Makers of desktop printers, air flaps and small valves need a micro 25 mm stepper motor with two phases and six pins. They buy it in trays for assembly lines. It turns a pinion through counted steps with no position sensor, indoors, in any attitude, and must not rattle as it steps.

The steel chassis plate is 0.8 to 1 mm thick. It has a 7 mm centre hole and three 3.2 x 1.2 mm slots, centred 10 mm from the axis at 30°, 150° and 270° from the connections. There are no screws. A 5 mm long pinion is pressed onto a plain 2 mm h6 shaft. The host's 0.8 mm board stands parallel to the shaft and takes 0.5 mm pins in two rows of three at 2.5 mm pitch; the distance between rows is open. The host's driver feeds two common connections and grounds the other four in turn.

The maker is a small-motor factory with machining, moulding, winding, casting, presswork, laser cutting and grinding. Its suppliers cover magnets, powder metal, springs, extrusions, heat treatment and plating.

| Target | Value |
|---|---|
| Yearly volume | 1,000,000 |
| Body diameter | 25 mm |
| Depth behind chassis | 18 mm at most |
| Shaft tip ahead of mounting face | 8.5 mm at most |
| Pin tips from axis | 19 mm at most |
| Mass | 40 g at most |
| Step | 18°, error within 10% of a step |
| Running torque, hot or cold | 5 mN m up to 500 steps/s |
| Holding torque, hot or cold | 10 mN m, both phases on |
| Supply | 24 V, 4.4 W nominal |
| Load at shaft tip | 4.4 N sideways, and along the axis both ways |
| Duty | holding continuously on the chassis at 40 °C; must survive being left on in free air |
| Plastics touching live parts | UL 94 V-0 |

---

## Twenty steps a turn in a 25 mm body

1. **Ten rotor poles.** A two-phase motor makes four full steps per pole pair. An 18° step is 20 a turn, so the rotor needs five pole pairs. The top speed is 500 × 18° = 9,000°/s, or 1,500 rpm.

2. **Ring coils and claw teeth.** Wound radial poles would share 5.65 mm between the 12.5 mm stator bore and the 23.8 mm housing bore with their back iron, and need at least four coils. Two ring coils stacked along the shaft do the same work. At this volume that is two million coils instead of four million.

3. **Teeth on separate yokes.** Bending the outer teeth out of the housing's face and rear plate would save two stampings. Laid flat, though, 4.8 mm teeth reach to about 1.8 mm from the axis and cut through the 5 mm bearing seat. So four yokes of five teeth each sit inside one can. The inner pair has teeth 9° either side of the terminals, the outer pair 27°. Facing yokes are then 36° apart and the phases 18° apart, and two dies make all four.

4. **Two like bobbins.** One double bobbin moulded round the inner yokes would need a tool that seals ten steel teeth. Two identical bobbins, stacked the same way up, share one tool and one winding set-up. This puts the pin rows 6.9 mm apart.

## Torque out of 4.4 W

5. **Winding.** Two phases at 4.4 W leave 2.2 W for each energised half: 24² / 2.2 = 260 ohms. Each half has 890 turns of 0.067 mm wire, with a mean turn of 60 mm. That is 54 m of wire, or 260 ohms, and it fills 52% of the winding space.

6. **Magnet.** The bought ring is bonded neodymium, 12 x 8 x 11.5 mm, 0.66 T, with a 0.25 mm air gap. An estimated 22 microwebers pass through each coil. Holding torque is 5 pole pairs × 82 ampere-turns × 22 µWb = 9 mN m a phase, and √2 times that, 12.8 mN m, with both on. A sintered ferrite ring of about 0.4 T would give roughly 12.8 × 0.4 / 0.66 = 7.8 mN m, short even when cold.

7. **Iron.** The five tooth roots of a yoke, each 4.2 x 0.8 mm, carry 22 µWb at 1.3 T. Sheet of 0.6 mm would run at 1.75 T, near saturation. The can's 0.6 mm wall, less its terminal notch, carries the flux at about 0.55 T. With both phases on, though, the coil's estimated 13 µWb joins 22 / √2 from the magnet: 29 µWb, or 1.7 T in the roots. The torque this costs must be worked out.

## Holding the stator without squeezing plastic

8. **Pressed lands.** Clamping the stack between the can's ends would put 10.6 mm of bobbin under load at over 100 °C, where it creeps. Instead, three lands on each inner yoke's rim are 0.08 mm tight in the can and take the torque steel on steel. With ±0.02 mm on both parts they stay 0.04 to 0.12 mm tight. The rear plate stops on a shoulder in the can, 0.2 mm clear of the stator.

9. **One pack.** A stud and hole clock the inner yokes, which are spot welded back to back. Ribbed pegs on each bobbin press into its yokes.

## A shaft that carries 4.4 N and does not rattle

10. **Bearings.** Ball bearings would mean two million a year for a surface speed of 0.16 m/s. Oil-filled sintered bronze sleeves suffice, and one part serves both ends. The front collar is also the 7 mm chassis pilot. The bearing lands are 14.6 mm apart, and the tip is 6.6 mm beyond the front one. A 4.4 N side load gives 6.4 N there, or 2.9 MPa on a 2 x 1.1 mm land. The 2 mm shaft sees 4.4 × 6.6 / 0.785 = 37 MPa.

11. **Preload.** The coils pull the rotor along the axis with an estimated 0.35 N that reverses at every step, and the rotor weighs about 0.06 N. A coil spring pushes it forward with 0.33 N/mm × 1.7 mm = 0.56 N. A stack error of 0.3 mm changes that by 0.1 N. A spring washer with 0.5 mm of travel would lose 0.34 N and let the rotor knock.

12. **Axial load path.** A forward pull goes through the hub and front washer to the bearing's press fit: 4.4 N over 9.4 mm² of seat, 0.5 MPa of shear. A rearward push closes 0.4 mm of play. The hub then stops on the rear washer, and the load reaches four staked lugs at about 15 MPa each.

## Six pins on the side

13. **Terminals.** Each bobbin carries a bar with three moulded-in pins, which leaves through a notch in the can. The wire ends wrap round the pins and are soldered in a 0.4 mm gap behind a push-on cover. There are no leads or boards. Ribs on the cover hold the host's board 16 mm from the axis, so the pins stand 0.4 mm through it.

## How each piece is made

- **Can:** DC01, drawn, ironed at the mouth, pierced, notched and zinc plated. Its tabs stand 1.5 mm high.
- **Yokes:** DC01, progressive dies; teeth raised and coined.
- **Rear plate:** galvanised DX51D, blanked.
- **Bearings:** bronze powder, pressed, sintered, sized and oiled. Nothing cuts them, so the pores stay open.
- **Bobbins:** PPS-GF40 V0, moulded. **Cover:** PBT-GF30 V0, moulded.
- **Hub:** PPS-GF40, moulded between shaft and magnet, with no glue to cure.
- **Shaft:** 420 stainless, headed, rolled, hardened and ground.
- **Pins:** tinned brass wire. **Spring:** 304 wire.
- **Bought:** magnet, winding wire, class F tape and two PEEK washers.

## Assembly and service

1. Mould the bobbins round their pins; wind, solder and tape them.
2. Weld the inner yokes together, then press on the bobbins and outer yokes.
3. Press one bearing into the can and one into the rear plate, each on a mandrel.
4. Press the stator into the face-down can.
5. Mould the hub, magnetise the ring, and push the front washer on.
6. Add the rotor, spring and rear washer from the rear.
7. Seat the rear plate, stake the rim, and push on the terminal cover.
8. Test insulation, direction, torque and end play.

The staked motor is replaced whole.

## Check against the brief

- **Volume:** met in kind; every made piece comes from dies, moulds or continuous wire and grinding lines.
- **Diameter:** met, 25 mm nominal; the lands push the wall out by about 0.04 mm a side.
- **Depth:** met, 16 mm, or 16.3 mm with the shaft pushed back, of 18.
- **Shaft tip:** met, 7.3 of 8.5 mm. **Pin tips:** met, 17.2 of 19 mm.
- **Mass:** estimated 35 g; to be weighed.
- **Step:** 18° met. Error to be tested, with little margin: estimates are up to 7% cold, and hot 9% with 0.1 mm between the plain rims and the can, but 11% with 0.16 mm, which would miss. The rims are therefore 0.08 mm under the can's bore, and both are held to ±0.02 mm, at a cost in press tools. The gap is then 0.12 mm at most, and the error about 9 + 2 × 0.02 / 0.06 = 9.7%.
- **Running torque:** missed hot, and to be tested cold, where the margin is thin. Estimates at 500 steps/s are 5.2 mN m cold and 3.9 with coils at 95 °C; hot, 5 mN m lasts to about 340 steps/s. A 200 ohm winding would help but draws 2 × 24² / 200 = 5.8 W, and coils left on in free air would then reach about 160 °C, above the 155 °C that class F wire and tape bear. Straight after steady holding the coils are at 115 °C, with 6% more resistance than at 95 °C, and 5 mN m lasts only to about 290 steps/s. Question to the buyer: is that enough when hot?
- **Holding torque:** met cold if saturation takes under 2.8 of the estimated 12.8 mN m. With coils at 70 °C it is about 10 before saturation, without margin. Missed hotter: about 9 at 95 °C, and less at the 115 °C of steady holding. A taller stator and magnet, with yokes thick enough for the added flux, must be worked out to hold 10 there, within the 18 − 16.3 = 1.7 mm of depth still free; they add mass, and back-EMF too, so the running torque must be worked out again with them.
- **Supply:** met, 24 V and 4.4 W nominal.
- **Tip load:** to be tested. Hardened 420 bears over 300 MPa in fatigue, and oiled bronze about 1.8 MPa m/s against 2.9 × 0.16 = 0.46 here, but the front bearing's grip at its loosest fit and the wear need a trial.
- **Duty:** to be tested. The estimate is 115 °C on the chassis. Left on in free air the coils reach about 141 °C, close under the 155 °C of wire and tape and the 150 °C of magnet and oil, so survival must be measured, and above what PBT bears for good. Bobbins and hub are therefore of PPS-GF40, which bears about 200 °C; it is more brittle and is moulded hotter, so the pegs' press fit and the hub's moulding against the bonded magnet must be tried. The two washers are of PEEK, as nylon bears still less heat than PBT. The cover stays of PBT, as most of it lies outside the can and it carries little load; but its cheeks stand about 0.5 mm from the rear coil, so its heat and its grip on the pins must be tried too; if either fails, it needs PPS as well.
- **Flammability:** bobbins and cover are of V0 grades, which must be listed so at the walls used, such as the 0.55 mm under the bobbins' start slots; the coil tape's rating is to be confirmed.
- **Rattle:** to be tested. The weakest preload, 0.46 N, only narrowly beats pull and weight, 0.35 + 0.06 = 0.41 N, and the pull is an estimate.
- **Host's fit:** pinion met, with 5.5 mm of shaft clear of the collar even when pushed back; tabs met, 3 x 0.6 mm at 9.9 mm from the axis; pins met, 0.5 mm at 2.5 mm pitch, the middle ones common. The 7 mm collar still needs limits that clear the 7 mm hole.

Other trade-offs: a push above about 0.7 N moves the shaft back 0.4 mm; the buyer must say whether the pinion allows it. The bearings tolerate an estimated 0.17 mm of misalignment and may need 0.15 mm, so the seats' tolerances must be added up before release. The can's three windows are unsealed.

The model below still has the 16 mm can. That holds up its release, and so do the seats' tolerances, the collar's limits and the buyer's answers on hot running and the pinion.

design.py (build123d, millimetres) builds the pieces and their assembly, and ends with product, the parts list, where each made piece names the folder of its shop programs. Its other words: bodies: what moves as one, the first standing still; joins: how the copies of a body hold; joints: a tree, each at 0 in the pose drawn; cables: drawn only; order: each copy with the way it comes from, and how far; show: about six seconds of the product at work; stands: false if it is held, hung or bolted down; mounted: what a wall, door or bench holds; set: formed after fitting; yearly: how many are made in a year; spec: the ratings, loads, sizes and flows of such a product; drives: what moves each axis; tolerances: datums, sizes and fits that matter, by piece.

FILE: design.py
"""25 mm claw-pole stepper motor: two phases, six pins, 18 degrees a step, 24 V."""

from math import cos, radians, sin, sqrt, tan

from build123d import *


# Can
CAN_D = 25
CAN_H = 16
CAN_T = 0.6
CAN_EDGE_R = 1.2
CAN_BORE = CAN_D - 2 * CAN_T
NOTCH_W = 10.2
NOTCH_H = 9.6
NOTCH_R = 0.5
NOTCH_MOUTH_R = 0.8
TABS = 3  # for three slots in a chassis plate 0.8 to 1 thick
TAB_ANGLE = 30
TAB_W = 3
TAB_H = 1.5
TAB_BEND_R = 0.3
TAB_LEAD_IN = 0.15
WINDOW_W = 5
WINDOW_IN = 7.7
WINDOW_OUT = 10.5
WINDOW_R = 0.8
MOUTH_T = 0.4  # the wall is ironed thinner at the mouth, which leaves a shoulder for the rear plate
MOUTH_D = CAN_D - 2 * MOUTH_T
MOUTH_LEAD_IN, MOUTH_FLARE = 0.3, 0.12
RIM_H = 0.8  # beyond the rear plate
PLATE_D = MOUTH_D - 0.08
STAKES = 4
STAKE_ANGLE = 45
STAKE_W = 2
STAKE_REACH = 0.45

# Bearings, the same at front and rear
SHAFT_D = 2  # 2 h6, the standard motor shaft for a pressed-on pinion
BEARING_BORE = SHAFT_D + 0.02  # 2 E7, as sintered bushes are sized
BEARING_LAND = 1.1  # the length of bore that carries the shaft, in the collar
RELIEF_D = 2.1  # the rest of the bore, under the spigot that the seat squeezes
COLLAR_D = 7  # the pilot for a 7 mm chassis hole
COLLAR_H = 1.4
BEARING_CHAMFER = 0.15
SEAT_D = 5
SEAT_PRESS = 0.04
SPIGOT_H = 1
SPIGOT_LEAD_IN, SPIGOT_TAPER = 0.3, 0.1

# Yokes: five teeth each, the phases one step apart
POLE_PAIRS = 5
STEP = 360 / (4 * POLE_PAIRS)
INNER_TOOTH_ANGLE = STEP / 2
OUTER_TOOTH_ANGLE = 2 * STEP - INNER_TOOTH_ANGLE
YOKE_T = 0.8
YOKE_D = CAN_BORE - 0.08
YOKE_LEAD_IN = 0.37  # on the outer yokes it also clears the can's corner
YOKE_EDGE = 0.1
LAND_D = CAN_BORE + 0.08  # three lands on the inner yokes spring the can's wall: 50 to 100 N to press in, some 0.5 N m to turn
LAND_W = 4
LAND_ANGLES = (60, 180, 300)
YOKE_BEND_R = 0.4
YOKE_OPENING = 15.2
STATOR_BORE = 12.5
TOOTH_H = 4.8
TOOTH_ROOT = 4.2
TOOTH_TIP = 1.5
PEG_CIRCLE_R = 9.75
PEG_ANGLES = (120, 240)
PEG_HOLE_D = 1.5
DOWEL_ANGLE = 80
DOWEL_PLAY = 0.04

# Half-sheared studs; those of the front yoke stand in the can's windows
STUD_D = 1
STUD_H = 0.45
STUD_CIRCLE_R = 9
STUD_ANGLES = tuple(k * 360 / TABS - TAB_ANGLE for k in range(TABS))
STUD_HOLE_D = 1.2

# Bobbins
BOBBIN_H = 5.3
BOBBIN_WALL = 0.8  # the thinnest wall that the resin fills
BOBBIN_BORE = STATOR_BORE + 2 * YOKE_T + 0.15
BARREL_D = BOBBIN_BORE + 2 * BOBBIN_WALL
FLANGE_D = 23
FLANGE_ROOT = 0.9
BOBBIN_CHAMFER = 0.3
PEG_D = PEG_HOLE_D - 0.12
PEG_RIB_D = PEG_HOLE_D + 0.08  # over four crush ribs
PEG_RIB_W = 0.3
PEG_H = 0.75
PEG_CHAMFER = 0.2
GROOVE_W = 1
GROOVE_IN = 9.9
GROOVE_DROP = 0.5
START_W = 0.8
START_FLOOR = 0.55  # what is left of the flange under a start slot
CORNER_R = 0.2

# Terminal bar on each bobbin's rear flange
BAR_W = 9.8
BAR_H = 1.8
BAR_DROP = 2.1
BAR_OUT = 13
BAR_IN = 9.6
BAR_ROOT_DROP = 1.55  # inside the can, where it lies in the yokes' notch
BAR_PLAY = 0.12
BAR_R = 0.4

# Pins
PIN_D = 0.5
PIN_PITCH = 2.5  # the 2.5 mm board grid
PIN_OUT = 17.2
PIN_POINT = 0.15
PIN_DROP = 1
PIN_IN = 10.4
TAIL_L = 0.6  # flattened, to anchor the pin in the bar
TAIL_T, TAIL_W, TAIL_RAMP = 0.4 * PIN_D, 1.96 * PIN_D, 1.2 * PIN_D

# Terminal cover
COVER_IN = 13.4
COVER_OUT = 15.3
COVER_H = 10
COVER_CORNER_R = 0.4
COVER_EDGE_R = 0.3
CHEEK_PLAY = 0.3
CHEEK_T = 1
CHEEK_IN = 11.1
CHEEK_LEAD_IN = 0.3
RIB_T = 0.9
RIB_H = 0.7
RIB_FROM = 0.8
RIB_TO = 9.6
PAD_D = 1
PAD_Y = 4
SLOT_W = PIN_D + 0.15
GRIP_W, GRIP_L = PIN_D - 0.08, 0.3  # two thin lips at each slot's outer end crush on the pin
SLOT_L = 0.8  # takes up the tolerance between the two rows
FUNNEL_D = 1.5
FUNNEL_DEPTH = 0.5
DRAFT = 1

# Windings: 2 x 890 turns of 0.067 wire, 260 ohms a half, 52% copper, under two wraps of tape
COIL_D = 22.5
TAPE_T = 0.1
LEAD_D = 0.076

# Shaft
SHAFT_OUT = 7.3
SHAFT_END_R = 0.5
SHAFT_START = 0.1
KNURL_INSET = 0.7  # from the ends of the hub's bore
NECK_D, NECK_W = 1.75, 0.8  # a rolled groove

# Rotor
MAGNET_D = 12
MAGNET_BORE = 8
MAGNET_STEP_D, MAGNET_STEP_H = 9, 1.6
MAGNET_H = 11.5
MAGNET_CHAMFER = 0.2
KEY_W = 1.6
KEY_H = 0.8
HUB_WALL = 0.8
HUB_POCKET_D = 4.1
HUB_FACE_D = 5.6
LIP_D = 10.8
END_PLAY = 0.4  # until the hub stops on the rear thrust washer
WASHER_D, WASHER_BORE, WASHER_T = 5, 2.2, 0.3  # PEEK, for the heat of coils left on in free air
PUSH_ON_BORE = SHAFT_D - 0.05

# Preload spring: 0.33 N a mm, so 0.56 N as fitted and 0.46 to 0.66 N over the tolerances, more than the coils' axial pull
SPRING_D = 3.8
SPRING_WIRE = 0.3
SPRING_COILS = 5
SPRING_H = 3.6
SPRING_FREE = 5.3

# Limits of the fits, under and over the size as drawn
RIM_LIMITS = [-0.02, 0.02]  # the can's bore as plated, and the yokes' lands and rims; wider gaps would spoil the step
MOUTH_LIMITS = [-0.03, 0.03]  # the can's mouth as plated, and the rear plate
PEG_LIMITS = [-0.035, 0.035]
BORE_LIMITS = [-0.006, 0.004]  # 2 E7
SPIGOT_LIMITS = [-0.022, 0]  # in a seat of 5 H7

# The stator lies against the can's face, and ends 0.2 short of the rear plate, which takes up its tolerance
PHASE_H = BOBBIN_H + 2 * YOKE_T
STATOR_TOP = CAN_H - CAN_T
STATOR_MID = STATOR_TOP - PHASE_H
STATOR_BOTTOM = STATOR_MID - PHASE_H
SHOULDER_Z = RIM_H + CAN_T
BOBBIN_Z = (STATOR_MID + YOKE_T, STATOR_BOTTOM + YOKE_T)
PIN_Y = (-PIN_PITCH, 0, PIN_PITCH)
PIN_Z = tuple(z - PIN_DROP for z in BOBBIN_Z)
RIB_Y = (-PIN_PITCH / 2, PIN_PITCH / 2)
GROOVE_Y = tuple(k * PIN_PITCH for k in (-1.5, -0.5, 0.5, 1.5))
START_Y = GROOVE_Y[:2]  # the grooves of the two starts; the finishes take the others
LEAD_PIN_Y = (-PIN_PITCH, 0, 0, PIN_PITCH)  # where the wire of each groove ends
SPRING_Z = SHOULDER_Z + COLLAR_H + WASHER_T
SPRING_SEAT = SPRING_Z + SPRING_H
ROTOR_TOP = CAN_H - SPIGOT_H - WASHER_T
ROTOR_BOTTOM = SPRING_Z + END_PLAY
MAGNET_Z = STATOR_MID - MAGNET_H / 2
MAGNET_TOP = MAGNET_Z + MAGNET_H
SHAFT_TOP = CAN_H + SHAFT_OUT
NECK_Z = SPRING_SEAT + KNURL_INSET
KNURL = (NECK_Z + NECK_W + KNURL_INSET, ROTOR_TOP - KNURL_INSET)

FRONT, REAR, SIDE = [0, 0, 1], [0, 0, -1], [1, 0, 0]
UP = (Align.CENTER, Align.CENTER, Align.MIN)
OUTWARD = (Align.MIN, Align.CENTER)
SLOPE = tan(radians(DRAFT))


def on_circle(radius, angles):
    return [(radius * cos(radians(a)), radius * sin(radians(a))) for a in angles]


def bar_notch():
    """Clears a terminal bar, which leads the yoke or plate onto its pegs or studs."""
    with BuildSketch() as notch:
        with Locations((BAR_IN - BAR_PLAY, 0)):
            RectangleRounded(CAN_D / 2, BAR_W + BAR_PLAY, BAR_R, align=OUTWARD)
    return notch.sketch


def mouth_outline():
    """The room in the can's mouth, as radius and height: a lead-in, then the rear plate's seat up to its shoulder."""
    seat = MOUTH_D / 2
    return [(0, 0), (seat + MOUTH_FLARE, 0), (seat, MOUTH_LEAD_IN), (seat, SHOULDER_Z), (0, SHOULDER_Z)]


def make_can(staked=True):
    """One drawn cup: the frame, and the magnetic return round the yokes' rims."""
    with BuildPart() as tab:
        with BuildSketch(Plane.XZ) as section:
            with Locations((WINDOW_OUT, CAN_H + TAB_BEND_R)):
                Circle(TAB_BEND_R + CAN_T)
                Circle(TAB_BEND_R, mode=Mode.SUBTRACT)
                Rectangle(TAB_W, TAB_W, align=Align.MAX, mode=Mode.INTERSECT)
            with Locations((WINDOW_OUT - TAB_BEND_R, CAN_H + TAB_BEND_R)):
                Rectangle(CAN_T, TAB_H - TAB_BEND_R, align=(Align.MAX, Align.MIN))
            chamfer(section.vertices().group_by(Axis.Y)[-1], TAB_LEAD_IN)
        extrude(amount=TAB_W / 2, both=True)
    with BuildSketch() as window:
        with Locations((WINDOW_IN, 0)):
            Rectangle(WINDOW_OUT - WINDOW_IN, WINDOW_W, align=OUTWARD)
        fillet(window.vertices().group_by(Axis.X)[0], WINDOW_R)
    with BuildSketch(Plane.YZ) as notch:
        Rectangle(NOTCH_W, NOTCH_H, align=(Align.CENTER, Align.MIN))
        Rectangle(CAN_D, CAN_T, align=(Align.CENTER, Align.MAX))
        fillet(notch.vertices().group_by(Axis.Y)[1].filter_by_position(Axis.X, -NOTCH_W, NOTCH_W), NOTCH_MOUTH_R)
        fillet(notch.vertices().group_by(Axis.Y)[-1], NOTCH_R)
    # A stake shears a lug out of the rim, and folds it over the rear plate.
    with BuildPart() as gap:
        Box(CAN_D, STAKE_W, RIM_H, align=(*OUTWARD, Align.MIN))
    with BuildPart() as lug:
        with BuildSketch(Plane.XZ):
            with Locations((MOUTH_D / 2, RIM_H)):
                Circle(MOUTH_T)
                Rectangle(MOUTH_T, MOUTH_T, align=(Align.MIN, Align.MAX), mode=Mode.INTERSECT)
                Rectangle(STAKE_REACH, MOUTH_T, align=Align.MAX)
        revolve(axis=Axis.Z)
        add(gap.part, mode=Mode.INTERSECT)
    with BuildPart() as can:
        Cylinder(CAN_D / 2, CAN_H, align=UP)
        fillet(can.edges().sort_by(Axis.Z)[-1], CAN_EDGE_R)
        offset(amount=-CAN_T, openings=can.faces().sort_by(Axis.Z)[0])
        with BuildSketch(Plane.XZ):
            Polygon(*mouth_outline(), align=None)
        revolve(axis=Axis.Z, mode=Mode.SUBTRACT)
        with BuildSketch(Plane.XY.offset(CAN_H)):
            Circle(SEAT_D / 2)
            with PolarLocations(0, TABS, TAB_ANGLE):
                add(window.sketch)
        extrude(amount=-CAN_T, mode=Mode.SUBTRACT)
        with PolarLocations(0, TABS, TAB_ANGLE):
            add(tab.part)
        extrude(notch.sketch, CAN_D, dir=SIDE, mode=Mode.SUBTRACT)
        if staked:
            with PolarLocations(0, STAKES, STAKE_ANGLE):
                add(gap.part, mode=Mode.SUBTRACT)
                add(lug.part)
    return can.part


def make_rear_plate():
    # Carries the rear bearing; the four stakes clamp it on the can's shoulder, and the rear yoke's studs clock it
    with BuildPart() as plate:
        with BuildSketch():
            Circle(PLATE_D / 2)
            Circle(SEAT_D / 2, mode=Mode.SUBTRACT)
            add(bar_notch(), mode=Mode.SUBTRACT)
            with Locations(on_circle(STUD_CIRCLE_R, STUD_ANGLES)):
                Circle(STUD_HOLE_D / 2, mode=Mode.SUBTRACT)
        extrude(amount=CAN_T)
    return plate.part


def make_bearing(bore_d=BEARING_BORE):
    bore, seat, collar = bore_d / 2, (SEAT_D + SEAT_PRESS) / 2, COLLAR_D / 2
    c, top, end = BEARING_CHAMFER, COLLAR_H, -SPIGOT_H
    relief, land_from = RELIEF_D / 2, top - c - BEARING_LAND
    with BuildPart() as bearing:
        with BuildSketch(Plane.XZ):
            # The collar's chamfer ends in a land, so that the powder punch has no feather edge
            Polygon(
                (bore, land_from), (relief, land_from - (relief - bore)),
                (relief, end + c), (relief + c, end), (seat - SPIGOT_TAPER, end), (seat, end + SPIGOT_LEAD_IN), (seat, 0),
                (collar, 0), (collar, top - c), (collar - c, top - c), (collar - 2 * c, top), (bore + c, top), (bore, top - c), align=None)
        revolve(axis=Axis.Z)
    return bearing.part


def tooth_outline():
    """A tooth as the rotor sees it: straight through the bend, then tapered."""
    root, tip = YOKE_T + YOKE_BEND_R, YOKE_T + TOOTH_H
    with BuildSketch(Plane.YZ) as outline:
        Rectangle(TOOTH_ROOT, root, align=(Align.CENTER, Align.MIN))
        Polygon((-TOOTH_ROOT / 2, root), (TOOTH_ROOT / 2, root), (TOOTH_TIP / 2, tip), (-TOOTH_TIP / 2, tip), align=None)
    return outline.sketch


def yoke_disc(diameter, back_chamfer, tooth_chamfer):
    """A yoke's sheet with its coined rim."""
    with BuildPart() as disc:
        Cylinder(diameter / 2, YOKE_T, align=UP)
        chamfer(disc.edges().sort_by(Axis.Z)[-1], tooth_chamfer)
        if back_chamfer:
            chamfer(disc.edges().sort_by(Axis.Z)[0], back_chamfer)
    return disc.part


def inner_disc():
    with BuildPart() as disc:
        add(yoke_disc(LAND_D, 0, YOKE_LEAD_IN))
        with BuildSketch():
            Circle(YOKE_D / 2)
            for angle in LAND_ANGLES:
                Rectangle(CAN_D, LAND_W, rotation=angle, align=OUTWARD)
        extrude(amount=YOKE_T, mode=Mode.INTERSECT)
    return disc.part


def outer_disc():
    return yoke_disc(YOKE_D, YOKE_LEAD_IN, YOKE_EDGE)


def yoke(disc, tooth_angle, studs, dowel_holes=()):
    """A ring whose five teeth are bent up and coined to the stator's bore; its studs are half sheared toward its back."""
    bore, back = STATOR_BORE / 2, STATOR_BORE / 2 + YOKE_T
    root, tip = YOKE_T + YOKE_BEND_R, YOKE_T + TOOTH_H
    with BuildPart() as tooth:
        with BuildSketch(Plane.XZ) as section:
            Polygon((bore, 0), (PEG_CIRCLE_R, 0), (PEG_CIRCLE_R, YOKE_T), (back, YOKE_T), (back, tip), (bore, tip), align=None)
            fillet(section.vertices().sort_by_distance((back, YOKE_T))[0], YOKE_BEND_R)
            fillet(section.vertices().sort_by_distance((bore, 0))[0], root)
        revolve(axis=Axis.Z)
        extrude(tooth_outline(), YOKE_D / 2, mode=Mode.INTERSECT)
    with BuildPart() as ring:
        add(disc)
        Hole(YOKE_OPENING / 2)
        with PolarLocations(0, POLE_PAIRS, tooth_angle):
            add(tooth.part)
        with BuildSketch():
            add(bar_notch())
            with Locations(on_circle(PEG_CIRCLE_R, PEG_ANGLES)):
                Circle(PEG_HOLE_D / 2)
            for place in dowel_holes:
                with Locations(place):
                    Circle((STUD_D + DOWEL_PLAY) / 2)
        extrude(amount=YOKE_T, mode=Mode.SUBTRACT)
        with Locations([(x, y, -STUD_H) for x, y in studs]):
            Cylinder(STUD_D / 2, STUD_H, align=UP)
            with Locations((0, 0, YOKE_T)):
                Cylinder(STUD_D / 2, STUD_H, align=UP, mode=Mode.SUBTRACT)
    return ring.part


def make_inner_yoke():
    """Back to back, the stud of each enters the hole of the other, which sets the phases one step apart."""
    return yoke(inner_disc(), INNER_TOOTH_ANGLE, on_circle(PEG_CIRCLE_R, [DOWEL_ANGLE]), on_circle(PEG_CIRCLE_R, [-DOWEL_ANGLE]))


def make_outer_yoke():
    return yoke(outer_disc(), OUTER_TOOTH_ANGLE, on_circle(STUD_CIRCLE_R, STUD_ANGLES))


def winding_space(inner_d, outer_d):
    """The section between the bobbin's drafted flanges, from one diameter to another."""
    with BuildSketch(Plane.XZ) as space:
        Polygon((BARREL_D / 2, FLANGE_ROOT), (FLANGE_D / 2, BOBBIN_WALL), (FLANGE_D / 2, BOBBIN_H - BOBBIN_WALL), (BARREL_D / 2, BOBBIN_H - FLANGE_ROOT), align=None)
        fillet(space.vertices().group_by(Axis.X)[0], CORNER_R)
        with Locations((inner_d / 2, 0)):
            Rectangle((outer_d - inner_d) / 2, BOBBIN_H, align=Align.MIN, mode=Mode.INTERSECT)
    return space.sketch


def pin_places(bobbin_z):
    return [Location((PIN_IN, y, bobbin_z - PIN_DROP), (0, 90, 0)) for y in PIN_Y]


def make_bobbin(pins=True):
    """Moulded round its three pins. Two ribbed pegs on each face hold and clock a yoke."""
    with BuildPart() as peg:
        Cylinder(PEG_RIB_D / 2, PEG_H, align=UP)
        chamfer(peg.edges().sort_by(Axis.Z)[-1], PEG_CHAMFER)
        with BuildSketch():
            Circle(PEG_D / 2)
            Rectangle(2 * PEG_RIB_D, PEG_RIB_W)
            Rectangle(PEG_RIB_W, 2 * PEG_RIB_D)
        extrude(amount=PEG_H, mode=Mode.INTERSECT)
    with BuildSketch() as outline:
        with Locations((BAR_IN, 0)):
            RectangleRounded(BAR_OUT - BAR_IN, BAR_W, BAR_R, align=OUTWARD)
    # The bar's root hangs from the flange; beyond the flange the bar steps toward the rear.
    with BuildPart() as bar:
        extrude(outline.sketch, -BAR_DROP)
        with BuildSketch():
            add(outline.sketch)
            Circle(FLANGE_D / 2 - BAR_PLAY, mode=Mode.SUBTRACT)
        extrude(amount=BAR_H - BAR_DROP, mode=Mode.SUBTRACT)
        with BuildSketch(Plane.XY.offset(-BAR_DROP)):
            Circle(FLANGE_D / 2 + BAR_PLAY)
        extrude(amount=BAR_DROP - BAR_ROOT_DROP, mode=Mode.SUBTRACT)
    with BuildPart() as bobbin:
        Cylinder(FLANGE_D / 2, BOBBIN_H, align=UP)
        Hole(BOBBIN_BORE / 2)
        chamfer(bobbin.edges().filter_by(GeomType.CIRCLE).group_by(SortBy.RADIUS)[0], BOBBIN_CHAMFER)
        revolve(winding_space(BARREL_D, FLANGE_D), Axis.Z, mode=Mode.SUBTRACT)
        with Locations(on_circle(PEG_CIRCLE_R, PEG_ANGLES)):
            with Locations((0, 0, BOBBIN_H), Rot(180, 0, 0)):
                add(peg.part)
        add(bar.part)
        # Two slots sink the starts into the flange down to the barrel, clear of the layers; their floor insulates them from the yoke.
        with BuildSketch(Plane.XY.offset(START_FLOOR)):
            with Locations([(0, y) for y in START_Y]):
                Rectangle(BAR_OUT, START_W, align=OUTWARD)
            Circle(BARREL_D / 2, mode=Mode.SUBTRACT)
        extrude(amount=FLANGE_ROOT, mode=Mode.SUBTRACT)
        with Locations([(GROOVE_IN, y, -GROOVE_DROP) for y in GROOVE_Y]):
            Box(BAR_OUT, GROOVE_W, BOBBIN_H / 2, align=(*OUTWARD, Align.MIN), mode=Mode.SUBTRACT)
        if pins:
            with Locations(pin_places(0)):
                add(make_pin(), mode=Mode.SUBTRACT)
    return bobbin.part


def make_winding():
    with BuildPart() as winding:
        revolve(winding_space(BARREL_D, COIL_D), Axis.Z)
    return winding.part


def make_coil_tape():
    with BuildPart() as tape:
        revolve(winding_space(COIL_D, COIL_D + 2 * TAPE_T), Axis.Z)
    return tape.part


def make_pin():
    with BuildPart() as pin:
        with BuildSketch(Plane.XY.offset(TAIL_L)):
            Ellipse(TAIL_T / 2, TAIL_W / 2)
        with BuildSketch(Plane.XY.offset(TAIL_L + TAIL_RAMP)):
            Circle(PIN_D / 2)
        loft()
        extrude(pin.faces().sort_by(Axis.Z)[0], TAIL_L)
        extrude(pin.faces().sort_by(Axis.Z)[-1], PIN_OUT - PIN_IN - TAIL_L - TAIL_RAMP)
        chamfer(pin.edges().sort_by(Axis.Z)[-1], PIN_POINT)
    return pin.part


def make_terminal_cover():
    """Pressed over the six pins, once the can is shut."""
    back = Plane.YZ.offset(COVER_IN)
    cheek_from = BOBBIN_Z[1] - BAR_DROP + BAR_H + CHEEK_PLAY
    cheek_to = BOBBIN_Z[0] - BAR_DROP - CHEEK_PLAY
    with BuildPart() as cover:
        with BuildSketch(back):
            RectangleRounded(BAR_W, COVER_H, COVER_CORNER_R, align=(Align.CENTER, Align.MIN))
        extrude(amount=COVER_OUT - COVER_IN, taper=DRAFT)
        fillet(cover.faces().sort_by(Axis.X)[-1].edges(), COVER_EDGE_R)
        # Ribs part the pins, and space the host's board off the cover.
        with BuildSketch(Plane.YZ.offset(COVER_OUT)):
            with Locations([(y, RIB_FROM) for y in RIB_Y]):
                Rectangle(RIB_T, RIB_TO - RIB_FROM, align=(Align.CENTER, Align.MIN))
        extrude(amount=RIB_H, taper=DRAFT)
        # Cheeks slide between the two bars, and close the can's notch beside the rear coil.
        with BuildSketch(back):
            with Locations([(side * (BAR_W - CHEEK_T) / 2, cheek_from) for side in (-1, 1)]):
                Rectangle(CHEEK_T, cheek_to - cheek_from, align=(Align.CENTER, Align.MIN))
        extrude(amount=CHEEK_IN - COVER_IN)
        roots = [e for e in cover.edges().filter_by(Axis.Z) if abs(e.center().Y) < BAR_W / 2 - CHEEK_T / 2]
        fillet([e for e in roots if min(abs(e.center().X - x) for x in (COVER_IN, COVER_OUT)) < 1e-6], CORNER_R)
        chamfer(cover.edges().filter_by(Axis.Z).group_by(Axis.X)[0], CHEEK_LEAD_IN)
        # Pads stop on the bars, and leave room for the wrapped wire ends.
        with BuildSketch(back):
            with Locations([(side * PAD_Y, z) for side in (-1, 1) for z in PIN_Z]):
                Circle(PAD_D / 2)
        extrude(amount=BAR_OUT - COVER_IN, taper=DRAFT)
        with Locations([Location((COVER_IN, y, z), (0, 90, 0)) for y in PIN_Y for z in PIN_Z]):
            Box(SLOT_L, GRIP_W, COVER_OUT - COVER_IN, align=UP, mode=Mode.SUBTRACT)
            Box(SLOT_L, SLOT_W, COVER_OUT - COVER_IN - GRIP_L, align=UP, mode=Mode.SUBTRACT)
            Cone(FUNNEL_D / 2, SLOT_W / 3, FUNNEL_DEPTH, align=UP, mode=Mode.SUBTRACT)
    return cover.part


def make_shaft():
    """One diameter from end to end. The hub's resin keys into a sunk knurl against turning, and into a groove against sliding."""
    with BuildPart() as shaft:
        with Locations((0, 0, SHAFT_START)):
            Cylinder(SHAFT_D / 2, SHAFT_TOP - SHAFT_START, align=UP)
        fillet(shaft.edges().filter_by(GeomType.CIRCLE), SHAFT_END_R)
        with BuildSketch(Plane.XZ):
            with Locations((NECK_D / 2, NECK_Z)):
                Rectangle(SHAFT_D, NECK_W, align=Align.MIN)
        revolve(axis=Axis.Z, mode=Mode.SUBTRACT)
    return shaft.part


def make_magnet_ring():
    """The hub's resin fills the step at its rear, and the two keyways at its front."""
    with BuildPart() as magnet:
        Cylinder(MAGNET_D / 2, MAGNET_H, align=UP)
        chamfer(magnet.edges().filter_by(GeomType.CIRCLE), MAGNET_CHAMFER)
        Hole(MAGNET_BORE / 2)
        Cylinder(MAGNET_STEP_D / 2, MAGNET_STEP_H, align=UP, mode=Mode.SUBTRACT)
        with BuildSketch(Plane.XY.offset(MAGNET_H)):
            Rectangle(MAGNET_D, KEY_W)
            Circle(LIP_D / 2, mode=Mode.INTERSECT)
        extrude(amount=-KEY_H, mode=Mode.SUBTRACT)
    return magnet.part


def hub_body():
    """All that the hub's mould encloses, before shaft and magnet are laid in."""
    front, recess = MAGNET_TOP + HUB_WALL, MAGNET_STEP_D / 2 - HUB_WALL
    with BuildPart() as body:
        with BuildSketch(Plane.XZ) as section:
            Polygon(
                (0, SPRING_SEAT), (HUB_POCKET_D / 2, SPRING_SEAT), (HUB_POCKET_D / 2 + SLOPE * (SPRING_SEAT - ROTOR_BOTTOM), ROTOR_BOTTOM),
                (recess, ROTOR_BOTTOM), (recess, MAGNET_Z), (LIP_D / 2, MAGNET_Z), (LIP_D / 2, front),
                (HUB_FACE_D / 2 + front - ROTOR_TOP, front), (HUB_FACE_D / 2, ROTOR_TOP), (0, ROTOR_TOP), align=None)
            fillet(section.vertices().sort_by_distance((recess, ROTOR_BOTTOM))[0], CORNER_R)
            fillet(section.vertices().sort_by_distance((HUB_POCKET_D / 2, SPRING_SEAT))[0], CORNER_R / 2)
        revolve(axis=Axis.Z)
    return body.part


def make_hub():
    with BuildPart() as hub:
        add(hub_body())
        add(make_shaft(), mode=Mode.SUBTRACT)
        with Locations((0, 0, MAGNET_Z)):
            add(make_magnet_ring(), mode=Mode.SUBTRACT)
    return hub.part


def make_push_on_washer():
    """The front thrust washer: it grips the shaft, and turns with it."""
    with BuildPart() as washer:
        Cylinder(WASHER_D / 2, WASHER_T, align=UP)
        Hole(PUSH_ON_BORE / 2)
    return washer.part


def make_thrust_washer():
    with BuildPart() as washer:
        Cylinder(WASHER_D / 2, WASHER_T, align=UP)
        Hole(WASHER_BORE / 2)
    return washer.part


def make_spring():
    """It sits in the hub, stands on the rear thrust washer, and presses the rotor forward."""
    with BuildPart() as spring:
        Cylinder(SPRING_D / 2, SPRING_H, align=UP)
        Hole(SPRING_D / 2 - SPRING_WIRE)
    return spring.part


def lead(bobbin_z, groove_y, pin_y):
    """One wire end: from the barrel along its slot, or from the outer layer; then along its groove in the bar, and round the root of its pin, where it is soldered."""
    toward = 1 if pin_y > groove_y else -1
    y, z = groove_y + toward * GROOVE_W / 4, bobbin_z - GROOVE_DROP + LEAD_D
    bend, root, r = 3.5 * LEAD_D, (BAR_OUT + COVER_IN) / 2 + toward * LEAD_D, (PIN_D + LEAD_D) / 2
    if groove_y in START_Y:
        x, floor = sqrt((BARREL_D / 2 + LEAD_D) ** 2 - y**2), bobbin_z + START_FLOOR + LEAD_D
        way = [([x, y, bobbin_z + FLANGE_ROOT + CORNER_R], REAR), ([x + 2 * bend, y, floor], SIDE), ([GROOVE_IN, y, floor], SIDE)]
    else:
        x = sqrt((COIL_D / 2 - LEAD_D) ** 2 - y**2)
        way = [([x, y, bobbin_z + FLANGE_ROOT], REAR)]
    way += [
        ([FLANGE_D / 2 + bend, y, z], SIDE),
        ([BAR_OUT - 2 * LEAD_D, y, z], SIDE),
        *[([root + toward * LEAD_D * k / 4, pin_y - toward * r * c, bobbin_z - PIN_DROP - r * s], [0, toward * s, -c])
          for k, (c, s) in enumerate(on_circle(1, range(0, 361, 90)))],
    ]
    return {"d": LEAD_D, "finish": "copper", "through": [["stator", point, heading] for point, heading in way]}


if __name__ == "__main__":
    bearing, bobbin, pin = make_bearing(), make_bobbin(), make_pin()
    inner_yoke, outer_yoke = make_inner_yoke(), make_outer_yoke()
    winding, coil_tape = make_winding(), make_coil_tape()
    assembly = Compound(children=[
        Location((0, 0, 0)) * make_can(),  # Can-1
        Location((0, 0, CAN_H)) * bearing,  # Bearing-1
        Location((0, 0, SHOULDER_Z)) * bearing,  # Bearing-2
        Location((0, 0, RIM_H)) * make_rear_plate(),  # Rear plate-1
        Location((0, 0, STATOR_TOP), (180, 0, 0)) * outer_yoke,  # Outer yoke-1
        Location((0, 0, STATOR_MID)) * inner_yoke,  # Inner yoke-1
        Location((0, 0, STATOR_MID), (180, 0, 0)) * inner_yoke,  # Inner yoke-2
        Location((0, 0, STATOR_BOTTOM)) * outer_yoke,  # Outer yoke-2
        *[Location((0, 0, z)) * bobbin for z in BOBBIN_Z],  # Bobbin
        *[Location((0, 0, z)) * winding for z in BOBBIN_Z],  # Winding
        *[Location((0, 0, z)) * coil_tape for z in BOBBIN_Z],  # Coil tape
        *[place * pin for z in BOBBIN_Z for place in pin_places(z)],  # Pin
        Location((0, 0, 0)) * make_terminal_cover(),  # Terminal cover-1
        Location((0, 0, 0)) * make_shaft(),  # Shaft-1
        Location((0, 0, 0)) * make_hub(),  # Hub-1
        Location((0, 0, MAGNET_Z)) * make_magnet_ring(),  # Magnet ring-1
        Location((0, 0, ROTOR_TOP)) * make_push_on_washer(),  # Push-on washer-1
        Location((0, 0, SPRING_Z - WASHER_T)) * make_thrust_washer(),  # Thrust washer-1
        Location((0, 0, SPRING_Z)) * make_spring(),  # Spring-1
    ])


def coil(n):
    """The steps that make one wound bobbin."""
    return [
        {"put": [f"Pin-{3 * n - k}" for k in (2, 1, 0)]},
        {"put": [f"Bobbin-{n}"], "from": [-1, 0, 0], "travel": 5},  # moulded round the pins
        {"put": [f"Winding-{n}"], "in_place": "wound"},  # its ends are then wrapped on the pins and dip-soldered
        {"put": [f"Coil tape-{n}"], "in_place": "wound"},
    ]


def fit(d, z, limits, centre=(0, 0)):
    """A round face about an upright axis, and the limits that it is gauged to."""
    return {"at": [*centre, z], "d": d, "size": limits}


product = {
    "name": "Micro 25 mm stepper motor, two phases, six pins",
    "yearly": 1000000,
    "pieces": {
        "Can": {"folder": "can", "material": "steel DC01", "finish": "zinc steel", "set": True},
        "Rear plate": {"folder": "rear_plate", "material": "galvanised steel DX51D", "finish": "zinc steel"},
        # Its pores hold a synthetic ester oil for -40 to 150 C.
        "Bearing": {"folder": "bearing", "material": "sintered bronze", "finish": "bronze"},
        "Outer yoke": {"folder": "outer_yoke", "material": "steel DC01", "finish": "blackened steel"},
        "Inner yoke": {"folder": "inner_yoke", "material": "steel DC01", "finish": "blackened steel"},
        "Bobbin": {"folder": "bobbin", "material": "PPS-GF40 V0", "finish": "black plastic"},
        "Winding": {"bought": "enamelled copper wire 0.067, class F, wound as a stator coil 24 V 2.2 W, 2 x 890 turns, centre-tapped",
                    "material": "copper", "finish": "copper", "grams": 3.4},
        "Coil tape": {"bought": "PEN polyester insulating tape 0.05, class F, self-adhesive", "material": "PEN", "finish": "yellow plastic", "grams": 0.04},
        "Pin": {"folder": "pin", "material": "brass C260", "finish": "tin"},
        "Terminal cover": {"folder": "terminal_cover", "material": "PBT-GF30 V0", "finish": "#2a2220 plastic"},
        "Shaft": {"folder": "shaft", "material": "stainless steel 420", "finish": "stainless steel"},
        "Hub": {"folder": "hub", "material": "PPS-GF40", "finish": "#cdb98f plastic"},
        "Magnet ring": {"bought": "bonded NdFeB rotor magnet ring 12 x 8 x 11.5, 10 poles, Br 0.66 T, HcJ 950 kA/m, heat grade 150 C",
                        "material": "bonded NdFeB", "finish": "dark grey paint", "grams": 4.2},
        "Push-on washer": {"bought": "PEEK push-on thrust washer 1.95 x 5 x 0.3", "material": "PEEK", "finish": "#b8a58a plastic", "grams": 0.007},
        "Thrust washer": {"bought": "PEEK thrust washer 2.2 x 5 x 0.3", "material": "PEEK", "finish": "#b8a58a plastic", "grams": 0.006},
        "Spring": {"folder": "spring", "material": "stainless steel 304", "finish": "stainless steel"},
    },
    # The rear thrust washer floats between the spring and the bearing, and is counted with the stator
    "bodies": {"stator": ["Can-1"], "rotor": ["Shaft-1", "Hub-1", "Magnet ring-1", "Push-on washer-1", "Spring-1"]},
    "joins": [
        ["Bearing-1", "Can-1", "press"],
        ["Bearing-2", "Rear plate-1", "press"],
        ["Can-1", "Rear plate-1", "stake"],
        ["Inner yoke-1", "Inner yoke-2", "weld"],  # three spot welds, between the lands
        *[[f"Inner yoke-{n}", "Can-1", "press"] for n in (1, 2)],  # the reaction of the torque, steel on steel
        *[[f"Bobbin-{n}", f"{side} yoke-{n}", "press"] for n in (1, 2) for side in ("Inner", "Outer")],
        *[[f"Pin-{k + 1}", "Terminal cover-1", "press"] for k in range(6)],
        ["Shaft-1", "Push-on washer-1", "press"],
        ["Hub-1", "Shaft-1", "overmould"],
        ["Hub-1", "Magnet ring-1", "overmould"],
        *[[f"Winding-{n}", f"Bobbin-{n}", "linked"] for n in (1, 2)],  # wire wound on its spool
        *[[f"Coil tape-{n}", f"Winding-{n}", "glue"] for n in (1, 2)],
        *[[f"Bobbin-{k // 3 + 1}", f"Pin-{k + 1}", "overmould"] for k in range(6)],
    ],
    # Within these limits the lands, pegs and spigots are always tight, and the plain rims always free.
    "tolerances": {
        "Can": {"features": [fit(CAN_BORE, STATOR_MID, RIM_LIMITS), fit(MOUTH_D, RIM_H + CAN_T / 2, MOUTH_LIMITS)]},
        "Inner yoke": {"features": [fit(d, (YOKE_T - YOKE_LEAD_IN) / 2, RIM_LIMITS) for d in (YOKE_D, LAND_D)]},
        "Outer yoke": {"features": [fit(YOKE_D, YOKE_T / 2, RIM_LIMITS)]},
        "Rear plate": {"features": [fit(PLATE_D, CAN_T / 2, MOUTH_LIMITS)]},
        "Bobbin": {"features": [fit(d, z, PEG_LIMITS, centre) for d in (PEG_D, PEG_RIB_D)
                                for centre in on_circle(PEG_CIRCLE_R, PEG_ANGLES) for z in (-PEG_H / 2, BOBBIN_H + PEG_H / 2)]},
        "Bearing": {"features": [fit(BEARING_BORE, COLLAR_H / 2, BORE_LIMITS), fit(SEAT_D + SEAT_PRESS, -CAN_T / 2, SPIGOT_LIMITS)]},
    },
    "joints": [{"name": "rotor", "type": "hinge", "on": "stator", "moves": "rotor", "at": [0, 0, STATOR_MID], "axis": FRONT}],
    # Direct drive. Holding: 5 pole pairs x 82 ampere-turns x 22 microwebers give 9 mN m a phase, 12.8 with both on, and 10 with the coils at 70 C.
    # Running, with 0.13 H a half and 0.5 mN m off for friction and eddy currents, it pulls out at:
    #     steps a second    100    300    400    500
    #     mN m, cold        9.8    7.4    6.3    5.2
    #     mN m, at 95 C     6.9    5.3    4.6    3.9
    # So the rated torque holds to 340 steps a second when hot, and to the top speed when cold.
    "drives": [{"joint": "rotor", "by": ["Winding-1", "Magnet ring-1"], "rated": 0.005, "peak": 0.01, "speed": 500 * STEP, "brake": False}],
    # Supply: one rail, 24 V 0.18 A, from the host's unipolar driver to the taps, Pin-2 and Pin-5.
    # Phase A, Winding-1: ends on Pin-1 and Pin-3. Phase B, Winding-2: ends on Pin-4 and Pin-6.
    # The host's four low-side switches ground the ends in turn, 0.09 A each; diodes, fuse and stop are the host's too.
    # Each half starts or finishes on the tap, so the two halves of a winding magnetise it opposite ways.
    # Running, it loses about 1.5 W. Holding at the full 24 V it warms by an estimated 75 K on a steel chassis; in free air it is rated for half duty, 60 K.
    # Left holding in free air at 40 C, the coils settle at 141 C, which wire and tape (155 C), magnet and oil (150 C) survive.
    # The motor has no board, brake, encoder or sensor.
    "cables": [lead(z, groove, pin_y) for z in BOBBIN_Z for groove, pin_y in zip(GROOVE_Y, LEAD_PIN_Y)],
    # The can is filled face down, so that what goes in from the rear stays there until the rim is staked.
    "order": [
        {"group": "middle yokes", "steps": [{"put": ["Inner yoke-1"]}, {"put": ["Inner yoke-2"], "from": REAR, "travel": 3}]},
        {"group": "coil A", "steps": coil(1)},
        {"group": "coil B", "steps": coil(2)},
        {"group": "stator", "steps": [
            {"put": ["@middle yokes"]},
            {"put": ["@coil A"], "from": FRONT, "travel": 10},
            {"put": ["Outer yoke-1"], "from": FRONT, "travel": 10},
            {"put": ["@coil B"], "from": REAR, "travel": 10},
            {"put": ["Outer yoke-2"], "from": REAR, "travel": 10}]},
        {"group": "rotor", "steps": [
            {"put": ["Shaft-1", "Magnet ring-1"]},
            {"put": ["Hub-1"], "from": FRONT, "travel": 22},  # moulded between the two, and the ring is then magnetised
            {"put": ["Push-on washer-1"], "from": FRONT, "travel": 10}]},
        {"group": "rear end", "steps": [
            {"put": ["Rear plate-1"]},
            {"put": ["Bearing-2"], "from": FRONT, "travel": 3}]},  # each bearing is pressed in on a mandrel, which keeps its bore to size
        {"put": ["Can-1"]},
        {"put": ["Bearing-1"], "from": FRONT, "travel": 4},
        # Held by its bore on an expanding mandrel, and pressed home against the can's face.
        {"put": ["@stator"], "from": REAR, "travel": 17},
        # A collet reaches into the spring's pocket and holds 6 mm of shaft; a cupped pilot through the front bearing leads the tip.
        {"put": ["@rotor"], "from": REAR, "travel": 25},
        {"put": ["Spring-1"], "from": REAR, "travel": 8},
        {"put": ["Thrust washer-1"], "from": REAR, "travel": 5},
        {"put": ["@rear end"], "from": REAR, "travel": 5},
        {"put": ["Terminal cover-1"], "from": SIDE, "travel": 7},
    ],
    "show": [
        *[{"move": {"rotor": k * STEP}, "seconds": 0.3} for k in range(1, 6)],
        {"move": {"rotor": 720}, "seconds": 2.5, "steady": True},
        {"move": {"rotor": 0}, "seconds": 2, "steady": True},
    ],
    "stands": False,
    "mounted": ["Can-1"],  # by its three tabs and the front bearing's collar, in the host's chassis
    "spec": {
        "size": [CAN_D / 2 + PIN_OUT, CAN_D, SHAFT_TOP], "grams": 35, "volts": 24, "watts": 4.4,
        "loads": [{"on": "Shaft-1", "newtons": 4.4, "way": way, "at": [0, 0, SHAFT_TOP]} for way in (SIDE, FRONT, REAR)],
    },
}
